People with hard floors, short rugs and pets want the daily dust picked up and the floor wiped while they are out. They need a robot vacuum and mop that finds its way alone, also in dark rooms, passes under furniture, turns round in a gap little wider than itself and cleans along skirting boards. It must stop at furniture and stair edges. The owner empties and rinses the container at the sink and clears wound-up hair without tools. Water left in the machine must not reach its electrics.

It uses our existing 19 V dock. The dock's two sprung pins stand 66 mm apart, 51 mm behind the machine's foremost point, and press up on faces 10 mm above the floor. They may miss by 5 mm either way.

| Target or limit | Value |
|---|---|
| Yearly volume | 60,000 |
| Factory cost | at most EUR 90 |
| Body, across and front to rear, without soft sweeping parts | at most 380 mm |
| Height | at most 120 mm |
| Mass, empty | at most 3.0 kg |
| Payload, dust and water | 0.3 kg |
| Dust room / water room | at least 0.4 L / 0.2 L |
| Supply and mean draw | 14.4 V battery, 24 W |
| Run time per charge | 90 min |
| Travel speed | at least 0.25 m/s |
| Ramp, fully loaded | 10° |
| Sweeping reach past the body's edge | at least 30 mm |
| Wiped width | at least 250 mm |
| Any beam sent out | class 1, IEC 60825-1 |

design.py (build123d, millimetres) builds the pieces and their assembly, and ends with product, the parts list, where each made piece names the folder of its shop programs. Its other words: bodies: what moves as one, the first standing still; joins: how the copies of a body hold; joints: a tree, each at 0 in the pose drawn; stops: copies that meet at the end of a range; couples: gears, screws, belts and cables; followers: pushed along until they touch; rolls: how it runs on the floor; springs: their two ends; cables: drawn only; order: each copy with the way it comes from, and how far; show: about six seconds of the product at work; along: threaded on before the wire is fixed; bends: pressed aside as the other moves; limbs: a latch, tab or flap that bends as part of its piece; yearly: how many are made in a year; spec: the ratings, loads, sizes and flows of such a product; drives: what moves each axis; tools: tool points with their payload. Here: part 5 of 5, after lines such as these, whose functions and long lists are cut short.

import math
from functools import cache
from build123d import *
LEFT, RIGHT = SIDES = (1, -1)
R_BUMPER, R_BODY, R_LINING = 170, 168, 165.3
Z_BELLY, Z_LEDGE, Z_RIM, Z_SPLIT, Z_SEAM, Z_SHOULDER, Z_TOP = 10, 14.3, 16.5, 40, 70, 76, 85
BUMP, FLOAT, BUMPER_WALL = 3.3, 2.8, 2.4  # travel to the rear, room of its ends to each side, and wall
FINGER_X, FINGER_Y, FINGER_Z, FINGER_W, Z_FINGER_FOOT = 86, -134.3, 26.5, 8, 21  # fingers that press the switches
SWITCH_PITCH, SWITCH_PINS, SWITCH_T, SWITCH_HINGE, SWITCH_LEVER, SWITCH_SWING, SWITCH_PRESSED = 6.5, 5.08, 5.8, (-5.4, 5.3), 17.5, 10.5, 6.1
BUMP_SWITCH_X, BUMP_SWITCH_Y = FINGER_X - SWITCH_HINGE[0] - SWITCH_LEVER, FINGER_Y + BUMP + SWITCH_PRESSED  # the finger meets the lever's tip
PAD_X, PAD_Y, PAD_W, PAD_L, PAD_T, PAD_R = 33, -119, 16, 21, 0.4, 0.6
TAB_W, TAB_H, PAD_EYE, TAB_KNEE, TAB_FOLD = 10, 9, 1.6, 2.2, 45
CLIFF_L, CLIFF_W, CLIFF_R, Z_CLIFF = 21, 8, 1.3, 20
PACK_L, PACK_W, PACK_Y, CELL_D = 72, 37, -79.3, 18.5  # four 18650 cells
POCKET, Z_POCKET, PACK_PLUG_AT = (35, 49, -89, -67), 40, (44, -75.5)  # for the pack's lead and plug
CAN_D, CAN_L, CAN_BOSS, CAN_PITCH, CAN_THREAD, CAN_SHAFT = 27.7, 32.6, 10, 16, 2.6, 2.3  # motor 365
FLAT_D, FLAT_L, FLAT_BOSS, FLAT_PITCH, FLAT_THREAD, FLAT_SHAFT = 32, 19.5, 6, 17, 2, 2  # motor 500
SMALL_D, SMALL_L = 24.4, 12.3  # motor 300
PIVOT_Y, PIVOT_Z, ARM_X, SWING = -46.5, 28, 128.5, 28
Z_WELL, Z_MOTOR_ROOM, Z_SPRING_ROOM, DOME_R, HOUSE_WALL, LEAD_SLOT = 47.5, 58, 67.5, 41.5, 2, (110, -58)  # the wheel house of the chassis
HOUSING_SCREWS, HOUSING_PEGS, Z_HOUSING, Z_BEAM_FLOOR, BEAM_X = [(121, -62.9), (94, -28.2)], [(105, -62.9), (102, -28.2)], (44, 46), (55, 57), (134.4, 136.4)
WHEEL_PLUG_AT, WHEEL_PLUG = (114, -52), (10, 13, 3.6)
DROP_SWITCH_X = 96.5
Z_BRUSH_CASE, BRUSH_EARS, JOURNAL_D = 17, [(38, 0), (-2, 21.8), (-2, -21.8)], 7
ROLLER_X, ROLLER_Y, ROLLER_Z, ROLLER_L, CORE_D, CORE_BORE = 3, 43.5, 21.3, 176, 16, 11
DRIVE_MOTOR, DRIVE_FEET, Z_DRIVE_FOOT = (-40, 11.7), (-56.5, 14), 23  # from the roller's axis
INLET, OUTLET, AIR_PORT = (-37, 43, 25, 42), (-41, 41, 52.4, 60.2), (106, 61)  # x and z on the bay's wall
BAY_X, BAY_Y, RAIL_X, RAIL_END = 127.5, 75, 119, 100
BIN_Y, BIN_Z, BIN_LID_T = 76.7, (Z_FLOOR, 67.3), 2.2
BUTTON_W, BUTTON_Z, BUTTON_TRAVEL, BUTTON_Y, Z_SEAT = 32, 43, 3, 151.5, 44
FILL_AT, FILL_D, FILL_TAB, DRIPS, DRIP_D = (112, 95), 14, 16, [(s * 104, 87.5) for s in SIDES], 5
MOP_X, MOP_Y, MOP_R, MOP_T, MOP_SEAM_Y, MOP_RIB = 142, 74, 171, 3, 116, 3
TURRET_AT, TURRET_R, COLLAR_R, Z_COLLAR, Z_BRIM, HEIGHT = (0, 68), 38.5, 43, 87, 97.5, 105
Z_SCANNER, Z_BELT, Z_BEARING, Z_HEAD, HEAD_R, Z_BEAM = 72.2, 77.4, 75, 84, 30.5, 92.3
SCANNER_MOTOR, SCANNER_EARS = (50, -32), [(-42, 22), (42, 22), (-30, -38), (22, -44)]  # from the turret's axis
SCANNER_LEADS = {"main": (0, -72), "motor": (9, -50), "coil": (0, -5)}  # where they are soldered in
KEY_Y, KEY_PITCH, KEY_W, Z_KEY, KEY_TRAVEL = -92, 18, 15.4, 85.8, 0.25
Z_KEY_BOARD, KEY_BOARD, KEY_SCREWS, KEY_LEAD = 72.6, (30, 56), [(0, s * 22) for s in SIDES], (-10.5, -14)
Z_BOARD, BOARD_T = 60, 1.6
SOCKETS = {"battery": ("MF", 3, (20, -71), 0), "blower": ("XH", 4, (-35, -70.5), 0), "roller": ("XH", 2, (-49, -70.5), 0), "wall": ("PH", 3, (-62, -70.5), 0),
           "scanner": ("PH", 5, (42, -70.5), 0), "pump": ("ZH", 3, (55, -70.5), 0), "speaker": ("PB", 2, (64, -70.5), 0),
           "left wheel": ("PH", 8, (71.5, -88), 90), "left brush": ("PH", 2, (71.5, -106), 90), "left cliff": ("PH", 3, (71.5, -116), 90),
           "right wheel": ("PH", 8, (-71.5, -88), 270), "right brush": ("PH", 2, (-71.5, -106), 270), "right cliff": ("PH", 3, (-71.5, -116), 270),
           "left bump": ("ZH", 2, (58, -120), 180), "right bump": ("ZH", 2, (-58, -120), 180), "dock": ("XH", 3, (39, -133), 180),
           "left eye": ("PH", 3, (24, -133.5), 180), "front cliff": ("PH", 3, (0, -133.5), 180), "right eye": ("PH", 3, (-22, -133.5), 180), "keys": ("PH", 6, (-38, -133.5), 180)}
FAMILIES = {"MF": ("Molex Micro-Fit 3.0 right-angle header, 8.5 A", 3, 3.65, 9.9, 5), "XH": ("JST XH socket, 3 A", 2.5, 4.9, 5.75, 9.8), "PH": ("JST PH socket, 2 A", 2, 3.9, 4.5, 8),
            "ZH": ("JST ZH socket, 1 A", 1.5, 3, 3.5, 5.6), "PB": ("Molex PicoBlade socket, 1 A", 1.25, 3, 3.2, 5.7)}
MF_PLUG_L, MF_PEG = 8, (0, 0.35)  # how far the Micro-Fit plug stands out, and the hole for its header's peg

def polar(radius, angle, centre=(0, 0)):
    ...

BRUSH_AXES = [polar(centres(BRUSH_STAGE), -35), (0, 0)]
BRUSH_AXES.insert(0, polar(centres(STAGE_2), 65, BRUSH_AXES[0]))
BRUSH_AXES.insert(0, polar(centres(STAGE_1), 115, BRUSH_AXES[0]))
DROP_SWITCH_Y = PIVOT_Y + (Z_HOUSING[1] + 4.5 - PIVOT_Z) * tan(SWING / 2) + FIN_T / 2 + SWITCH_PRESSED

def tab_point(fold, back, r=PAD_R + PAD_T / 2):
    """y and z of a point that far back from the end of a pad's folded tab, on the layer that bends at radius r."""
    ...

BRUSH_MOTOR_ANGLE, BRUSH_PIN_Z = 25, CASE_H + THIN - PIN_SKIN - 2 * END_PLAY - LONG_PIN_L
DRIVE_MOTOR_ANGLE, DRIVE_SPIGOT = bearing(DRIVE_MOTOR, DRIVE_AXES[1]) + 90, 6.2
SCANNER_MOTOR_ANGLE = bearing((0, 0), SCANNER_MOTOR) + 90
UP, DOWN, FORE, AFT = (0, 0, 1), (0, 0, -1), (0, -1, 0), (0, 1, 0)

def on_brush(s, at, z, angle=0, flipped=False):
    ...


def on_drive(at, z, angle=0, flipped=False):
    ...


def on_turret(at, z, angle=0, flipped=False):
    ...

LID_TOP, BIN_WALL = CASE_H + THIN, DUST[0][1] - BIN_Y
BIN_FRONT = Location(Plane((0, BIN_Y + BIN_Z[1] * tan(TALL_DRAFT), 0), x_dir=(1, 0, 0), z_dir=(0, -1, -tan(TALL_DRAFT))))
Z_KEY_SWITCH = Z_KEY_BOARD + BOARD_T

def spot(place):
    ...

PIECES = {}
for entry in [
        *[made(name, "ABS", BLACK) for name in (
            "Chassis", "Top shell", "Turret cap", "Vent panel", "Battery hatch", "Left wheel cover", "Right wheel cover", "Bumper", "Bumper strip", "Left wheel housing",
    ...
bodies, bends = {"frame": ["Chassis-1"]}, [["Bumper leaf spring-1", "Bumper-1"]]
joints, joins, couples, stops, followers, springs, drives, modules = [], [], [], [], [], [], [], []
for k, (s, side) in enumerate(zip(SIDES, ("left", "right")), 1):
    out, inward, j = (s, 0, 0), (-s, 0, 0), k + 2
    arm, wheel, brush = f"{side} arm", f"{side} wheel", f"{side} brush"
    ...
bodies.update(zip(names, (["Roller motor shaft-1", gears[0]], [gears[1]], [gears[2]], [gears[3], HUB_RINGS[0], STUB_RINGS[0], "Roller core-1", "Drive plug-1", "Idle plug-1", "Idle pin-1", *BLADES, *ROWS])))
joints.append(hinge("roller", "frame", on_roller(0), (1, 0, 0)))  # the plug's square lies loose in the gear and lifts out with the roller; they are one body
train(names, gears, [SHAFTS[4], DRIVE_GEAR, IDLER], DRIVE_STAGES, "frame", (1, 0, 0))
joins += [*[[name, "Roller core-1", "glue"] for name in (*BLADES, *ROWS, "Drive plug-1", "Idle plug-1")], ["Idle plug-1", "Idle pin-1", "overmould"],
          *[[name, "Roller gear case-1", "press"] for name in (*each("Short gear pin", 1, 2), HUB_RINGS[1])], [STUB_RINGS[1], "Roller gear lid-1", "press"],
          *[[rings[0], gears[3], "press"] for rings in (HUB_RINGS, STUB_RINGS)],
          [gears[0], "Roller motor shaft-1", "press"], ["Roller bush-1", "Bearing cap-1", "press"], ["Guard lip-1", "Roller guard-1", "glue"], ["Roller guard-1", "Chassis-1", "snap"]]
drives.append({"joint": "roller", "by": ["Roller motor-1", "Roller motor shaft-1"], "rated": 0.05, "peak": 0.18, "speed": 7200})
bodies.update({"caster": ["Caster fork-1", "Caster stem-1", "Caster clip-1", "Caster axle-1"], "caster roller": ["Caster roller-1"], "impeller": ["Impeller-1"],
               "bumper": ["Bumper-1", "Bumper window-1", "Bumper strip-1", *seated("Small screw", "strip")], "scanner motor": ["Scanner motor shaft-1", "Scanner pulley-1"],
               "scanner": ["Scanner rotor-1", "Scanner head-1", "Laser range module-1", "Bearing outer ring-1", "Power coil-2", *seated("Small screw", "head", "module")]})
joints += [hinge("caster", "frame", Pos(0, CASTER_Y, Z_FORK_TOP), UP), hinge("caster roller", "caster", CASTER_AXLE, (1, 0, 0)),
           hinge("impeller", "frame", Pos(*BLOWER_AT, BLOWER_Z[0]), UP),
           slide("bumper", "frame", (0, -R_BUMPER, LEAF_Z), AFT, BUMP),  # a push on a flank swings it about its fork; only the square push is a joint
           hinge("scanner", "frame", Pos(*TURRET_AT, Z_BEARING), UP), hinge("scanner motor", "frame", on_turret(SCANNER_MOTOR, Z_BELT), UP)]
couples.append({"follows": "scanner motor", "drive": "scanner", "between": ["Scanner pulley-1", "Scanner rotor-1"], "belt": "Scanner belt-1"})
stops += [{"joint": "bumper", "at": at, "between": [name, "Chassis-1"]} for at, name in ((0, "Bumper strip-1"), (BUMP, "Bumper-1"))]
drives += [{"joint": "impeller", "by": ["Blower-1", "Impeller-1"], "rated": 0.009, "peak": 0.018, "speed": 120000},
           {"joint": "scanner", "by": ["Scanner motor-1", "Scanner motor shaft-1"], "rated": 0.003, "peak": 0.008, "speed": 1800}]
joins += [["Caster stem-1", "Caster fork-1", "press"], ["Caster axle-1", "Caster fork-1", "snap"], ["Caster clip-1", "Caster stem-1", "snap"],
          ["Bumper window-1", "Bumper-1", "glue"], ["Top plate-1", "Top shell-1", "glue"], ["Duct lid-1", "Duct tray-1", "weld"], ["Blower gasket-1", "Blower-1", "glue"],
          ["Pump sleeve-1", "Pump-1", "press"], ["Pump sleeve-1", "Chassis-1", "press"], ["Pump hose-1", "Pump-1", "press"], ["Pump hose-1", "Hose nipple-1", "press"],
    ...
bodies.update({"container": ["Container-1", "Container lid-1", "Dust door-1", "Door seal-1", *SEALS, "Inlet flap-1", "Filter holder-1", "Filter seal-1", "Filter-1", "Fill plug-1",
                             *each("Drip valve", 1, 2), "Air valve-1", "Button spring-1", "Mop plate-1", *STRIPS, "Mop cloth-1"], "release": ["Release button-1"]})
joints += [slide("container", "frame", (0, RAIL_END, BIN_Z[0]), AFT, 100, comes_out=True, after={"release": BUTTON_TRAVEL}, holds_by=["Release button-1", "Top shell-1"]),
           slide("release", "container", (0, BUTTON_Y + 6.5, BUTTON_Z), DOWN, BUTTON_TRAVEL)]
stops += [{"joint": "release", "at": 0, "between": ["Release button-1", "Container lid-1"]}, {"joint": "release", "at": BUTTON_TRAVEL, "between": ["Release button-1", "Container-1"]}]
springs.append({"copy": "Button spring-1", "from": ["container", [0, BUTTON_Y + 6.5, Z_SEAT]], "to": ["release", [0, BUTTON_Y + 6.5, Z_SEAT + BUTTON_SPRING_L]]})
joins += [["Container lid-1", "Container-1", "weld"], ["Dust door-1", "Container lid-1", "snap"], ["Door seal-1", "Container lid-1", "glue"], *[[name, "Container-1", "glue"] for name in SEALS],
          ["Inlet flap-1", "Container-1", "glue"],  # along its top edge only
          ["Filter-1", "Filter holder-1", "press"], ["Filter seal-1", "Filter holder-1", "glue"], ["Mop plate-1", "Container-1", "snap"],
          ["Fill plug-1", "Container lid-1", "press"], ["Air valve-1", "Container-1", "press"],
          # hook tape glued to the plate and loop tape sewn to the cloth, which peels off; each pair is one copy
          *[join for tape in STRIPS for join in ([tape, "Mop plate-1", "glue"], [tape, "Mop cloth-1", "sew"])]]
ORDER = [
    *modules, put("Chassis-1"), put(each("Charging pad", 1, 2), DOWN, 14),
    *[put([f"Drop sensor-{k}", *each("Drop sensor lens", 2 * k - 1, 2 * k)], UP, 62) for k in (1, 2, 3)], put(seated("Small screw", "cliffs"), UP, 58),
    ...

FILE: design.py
# Supply: pack 14.4 V (12 to 16.8), 1.7 A mean and 6.7 A at the very most, through 8.5 A plugs, a 7 A fuse and the main switch to the motor rail.
# The main switch is a MOSFET that the start key or the dock turns on and the controller holds; off, only the charger hangs on the pack, shut down.
# A bleeder across the dock's pads takes what the charger's input diode leaks back, which would otherwise look like a dock and hold the switch on.
# Dock 19 V, 0.6 A, through a constant-current, constant-voltage charger (0.5 A, 16.8 V) that runs by itself, also into a flat pack.
# 5 V and 3.3 V from two step-down converters. Every lead plugs into the main board:
#   wheel modules: an H-bridge each, limited to 0.7 A, Hall encoders on 3.3 V and the drop switch, through the module's own plug (leads "left wheel", "right wheel")
#   roller: an H-bridge, limited to 2 A ("roller"); side brushes: low-side MOSFETs with diodes and shunts, 0.4 A peak, the right one poled the other way ("left brush", "right brush")
#   blower: motor rail, 1.9 A at full speed, speed line and tacho ("blower"); pump: a MOSFET on 5 V ("pump"); speaker: amplifier on 5 V ("speaker")
#   scanner: 5 V to its fixed board, which drives the coil and the motor and receives the head's data by light ("scanner")
#   bump switches, drop sensors, receivers and keys: controller inputs; a bump, a stair edge, lifting or a key stops the drivers
#   battery with its thermistor, through a plug that is reached from the hatch ("battery"); charging pads ("dock")


def headings(way, first):
    steps = [(Vector(b) - Vector(a)).normalized() for a, b in zip(way, way[1:])]
    return [Vector(first), *[(a + b).normalized() for a, b in zip(steps, steps[1:])], steps[-1]]


def cable(d, colour, way, first, on="frame", end_on=None):
    """A cable through the points, leaving the first in the direction given."""
    owners = [on] * (len(way) - 1) + [end_on or on]
    return {"d": d, "finish": f"{colour} plastic", "through": [[owner, spot(Pos(Vector(at))), spot(Pos(heading))] for owner, at, heading in zip(owners, way, headings(way, first))]}


def plug(socket):
    family, _, at, _ = SOCKETS[socket]
    return Vector(*at, Z_BOARD + BOARD_T + FAMILIES[family][4])


def lead(socket, d, colour, *points):
    """A sheathed lead from its plug."""
    return cable(d, colour, [plug(socket), *points], UP)


def cores(d, way, first, row, colours, tails=None, end_on=None):
    """Cores side by side, starting in the row given, and each on along its tail to its terminal."""
    way, aside = [*map(Vector, way)], [Vector(row)]
    for heading in headings(way, first)[1:]:
        aside.append((aside[-1] - heading * aside[-1].dot(heading)).normalized())
    return [cable(d, colour, [*[at + step * ((len(colours) - 1) / 2 - k) * (d + 0.1) for at, step in zip(way, aside)], *(tails[k] if tails else ())], first, end_on=end_on)
            for k, colour in enumerate(colours)]


def twin(socket, d, *points, **more):
    """A red and a black core from their plug."""
    return cores(d, [plug(socket), *points], UP, polar(1, SOCKETS[socket][3]), ("red", "black"), **more)


def terminals(place, d, z, lift):
    """Both terminals of a motor, each with a point off its tip."""
    return [[spot(place * Pos(s * 0.33 * d, 0, z - up)) for up in (lift, 0)] for s in SIDES]


PACK_CORES, PAIR, TAB_END = ("red", "white", "black"), ("red", "black"), tab_point(TAB_FOLD, 0)
PADS = {name: on_turret(at, Z_SCANNER).position for name, at in SCANNER_LEADS.items()}
CABLES = [
    *cores(1.8, [plug("battery") + (0, FAMILIES["MF"][3] / 2 + MF_PLUG_L, -2.5), (23, -50.5, 61), (32, -50, 56), (40.5, -60, 56), (43.7, -72.5, 54.5), (*PACK_PLUG_AT, Z_POCKET + 9)], AFT, (1, 0, 0), PACK_CORES),
    *cores(1.8, [(PACK_L / 2, -85, 35), (42, -85, 29), (43.5, -85, 21), (44, -80.5, 16.2), (*PACK_PLUG_AT, 21), (*PACK_PLUG_AT, Z_POCKET - 14)], (1, 0, 0), AFT, PACK_CORES),  # slack to lift the pack out
    *twin("blower", 1.3, (-34, -64.5, 77), (-27, -58, 70), (-17, -54, 45), (-13, -53, 27), (-9, -45, 19.5), (-5, -34.8, 19.5)),
    *twin("roller", 1.3, (-50, -64.5, 77), (-54, -58, 70), (-62, -46, 58), (-60, -22, 45), (-52, -9, 38), tails=terminals(on_drive(DRIVE_MOTOR, 0, DRIVE_MOTOR_ANGLE, True), CAN_D, -CAN_L - 3.4, 2.6)),
    # the leads to the scanner and the keys lie in loops, so that the top can stand beside the robot while they are plugged in
    *twin("scanner", 1.1, (42, -64.5, 75.5), (48, -45, 74), (54, -20, 73), (43, -6, 73), (30, -20, 73), (22, -42, 73), (8, -42, 73), (1, -24, 75), (0, -10, 77), PADS["main"]),
    *twin("keys", 1.1, (-39, -128, 75), (-46, -112, 75), (-52, -94, 75), (-44, -80, 76), (-28, -80, 76), (-24, -96, 76), (-30, -112, 76), (-22, -120, 77), (-14, -112, 78),
          (KEY_LEAD[0], KEY_Y + KEY_LEAD[1], Z_KEY_SWITCH)),
    *cores(1, [PADS["motor"], (15, 16, 76), (30, 12, 73), (38, 14, 62), (44, 20, 53)], UP, AFT, PAIR, terminals(on_turret(SCANNER_MOTOR, Z_SCANNER, SCANNER_MOTOR_ANGLE), SMALL_D, -SMALL_L - 2.5, 4)),
    *[cable(0.6, "red", [PADS["coil"] + (s * 1.8, 0, 0), *[spot(on_turret((s * x, y), Z_BEARING + z)) for x, y, z in ((1.9, -3, 1), (2, -1, 3.5), (3, 0, 5.2))]], UP) for s in SIDES],  # to the fixed coil
    *twin("pump", 1, (56, -65, 73), (60, -52, 66), (61, -25, 42), (65, -8, 31), (71.4, -4.3, 30.5)),
    *twin("speaker", 1, (65, -65, 73), (68, -45, 68), (72, 14, 55), (92, 42, 51), (102, 52, 53), (112, 57, 40), (112, 58, 24), (117, 58, 18.5), (126.5, 58, 19)),
    *[cable(0.8, "red", [spot(on_turret((s * x, 0), z)) for x, z in ((3, Z_HEAD - 0.8), (1.4, Z_HEAD), (1.2, Z_HEAD + 1.8))], (-s, 0, 0), "scanner") for s in SIDES],  # turning coil to range module
    lead("wall", 1.4, "grey", (-63, -66, 75), (-70, -62, 76), (-95, -70, 72), (-113, -79, 50), (-119, -79, 38.5), (-126.2, -83.1, 37)),
    lead("front cliff", 1.4, "grey", (0, -137.8, 74), (0, -142, 69), (0, -143, 45), (0, -149, 30), (0, -151, Z_CLIFF + 2)),
    *twin("dock", 1.2, (38.5, -137, 75.4), (36, -141.5, 70), tails=([(33, -140, 50), (18, -137, 47), (-15, -134, 42), (-31, -126, 28), (-PAD_X, PAD_Y - TAB_END[0], Z_BELLY + TAB_END[1])],
                                                                    [(37, -140, 45), (PAD_X, -127, 27), (PAD_X, PAD_Y - TAB_END[0], Z_BELLY + TAB_END[1])]))]
for s, side in zip(SIDES, ("left", "right")):
    z, y, (x, at_y) = Z_HOUSING[1] + SWITCH_T / 2, DROP_SWITCH_Y + 5, WHEEL_PLUG_AT
    inner, outer = [Vector(s * (x + k * WHEEL_PLUG[0] / 2), at_y, Z_HOUSING[1] + WHEEL_PLUG[2] / 2) for k in (-1, 1)]
    CABLES += [
        *twin(f"{side} wheel", 1, (s * 76, -84, 75), (s * 90, -72, 70), (s * 104, -61, 67), (s * LEAD_SLOT[0], LEAD_SLOT[1], Z_MOTOR_ROOM + 1), (s * 111, -52, 55), (s * 112, -40, 54),
              (s * 119, -34, 52), (s * 125, -42, 49), outer + (s * 3.5, 1, 0), outer),  # a loop of slack, by which the module drops until its plug is in reach
        *cores(1, [inner - (0, 2, 0), (s * 100, -57, 47.6), (s * 88.5, -55, 48.6), (s * 84.3, -50, 44), (s * 84.3, PIVOT_Y, PIVOT_Z + 6), (s * 87, PIVOT_Y, PIVOT_Z + 1),
                   (s * (ARM_X - CAN_L - 4.2), PIVOT_Y, PIVOT_Z)], (-s, 0, 0), AFT, PAIR, end_on=f"{side} arm"),
        *cores(1, [inner + (0, 3, 0), (s * 104.5, -47, 52), (s * 103, -38, 54.5)], (-s, 0, 0), AFT, PAIR,
               [[(s * (x + 1), y - 1.5, z + 5.5), (s * x, y + 2, z + 2.5), (s * x, y, z)] for x in (DROP_SWITCH_X, DROP_SWITCH_X - SWITCH_PINS)]),
        *twin(f"{side} brush", 1, (s * 77, -106, 75), (s * 83, -104, 69), on_brush(s, BRUSH_AXES[0], Z_BOARD - Z_BRUSH_CASE - 1).position,
              tails=terminals(on_brush(s, BRUSH_AXES[0], LID_TOP, BRUSH_MOTOR_ANGLE, True), FLAT_D, -FLAT_L - 2.5, 3)),
        *twin(f"{side} bump", 1, (s * 60, -123.5, 71.5), (s * 63, -127.5, 67), (s * 62, -126, 45), (s * 62, -121, 34),
              tails=[[(s * (x - 2.5), BUMP_SWITCH_Y + 7.5, FINGER_Z + 5), (s * x, BUMP_SWITCH_Y + 5, FINGER_Z)] for x in (BUMP_SWITCH_X, BUMP_SWITCH_X - SWITCH_PINS)]),
        lead(f"{side} cliff", 1.4, "grey", (s * 77, -116, 75), (s * 98, -105, 66), (s * 121, -88, 46), (s * 125.5, -78.4, 30), (s * 125.5, -78.4, Z_CLIFF + 2)),
        lead(f"{side} eye", 1.4, "grey", (s * 23, -137.8, 74), (s * 24.5, -142, 69), (s * 25, -140, 48), (s * 25.6, -143, 38.5), (s * 26.4, -147.9, 37))]


product = {
    "name": "HG530H robot vacuum and mop", "yearly": 60000, "pieces": PIECES, "bodies": bodies, "joins": joins, "joints": joints, "stops": stops,
    "couples": couples, "followers": followers, "springs": springs, "bends": bends, "drives": drives, "order": ORDER, "cables": CABLES,
    "limbs": [{"name": "flap", "of": "Inlet flap-1", "box": [[INLET[0] - 3, INLET[2] - 3, -1], [INLET[1] + 3, INLET[3], 1]], "at": spot(BIN_FRONT * Pos(0, INLET[3], -BIN_WALL - 0.25)), "axis": [1, 0, 0], "range": [0, 50]}],
    "rolls": {"along": list(FORE), "wheels": [["left wheel", "Tyre-1"], ["right wheel", "Tyre-2"], ["caster roller", "Caster roller-1"]]},
    "tools": [{"on": "Container-1", "at": [0, 110, 40], "payload_kg": 0.3}],
    "show": [{"move": {"scanner": 720, "impeller": 1080}, "seconds": 1, "steady": True},
             {"move": {"roll": 450, "left brush": -1080, "right brush": 1080, "roller": 2160, "scanner": 2880, "impeller": 4320}, "seconds": 3, "steady": True},
             {"move": {"bumper": BUMP}, "seconds": 0.3},
             {"move": {"roll": 300, "bumper": 0, "caster": 180, "left brush": -1440, "right brush": 1440, "roller": 2880, "scanner": 3600, "impeller": 5400}, "seconds": 1, "steady": True},
             {"move": {"release": BUTTON_TRAVEL}, "seconds": 0.3}, {"move": {"container": RAIL_END - BAY_Y}, "seconds": 0.8}],
    "spec": {"size": [2 * R_BUMPER, R_BUMPER + MOP_R, HEIGHT], "grams": 2700, "volts": 14.4, "watts": 24, "run_hours": 1.5,
             "flows": [{"of": "air", "bar": 0.02, "in": [ROLLER_X, 68, 33], "out": [-150, 58, 30], "open": {"flap": 50}, "bore": 15},
                       {"of": "water", "bar": 0.03, "in": [*FILL_AT, 55], "out": [*DRIPS[0], BIN_Z[0] - 1], "bore": 0.5}]}}
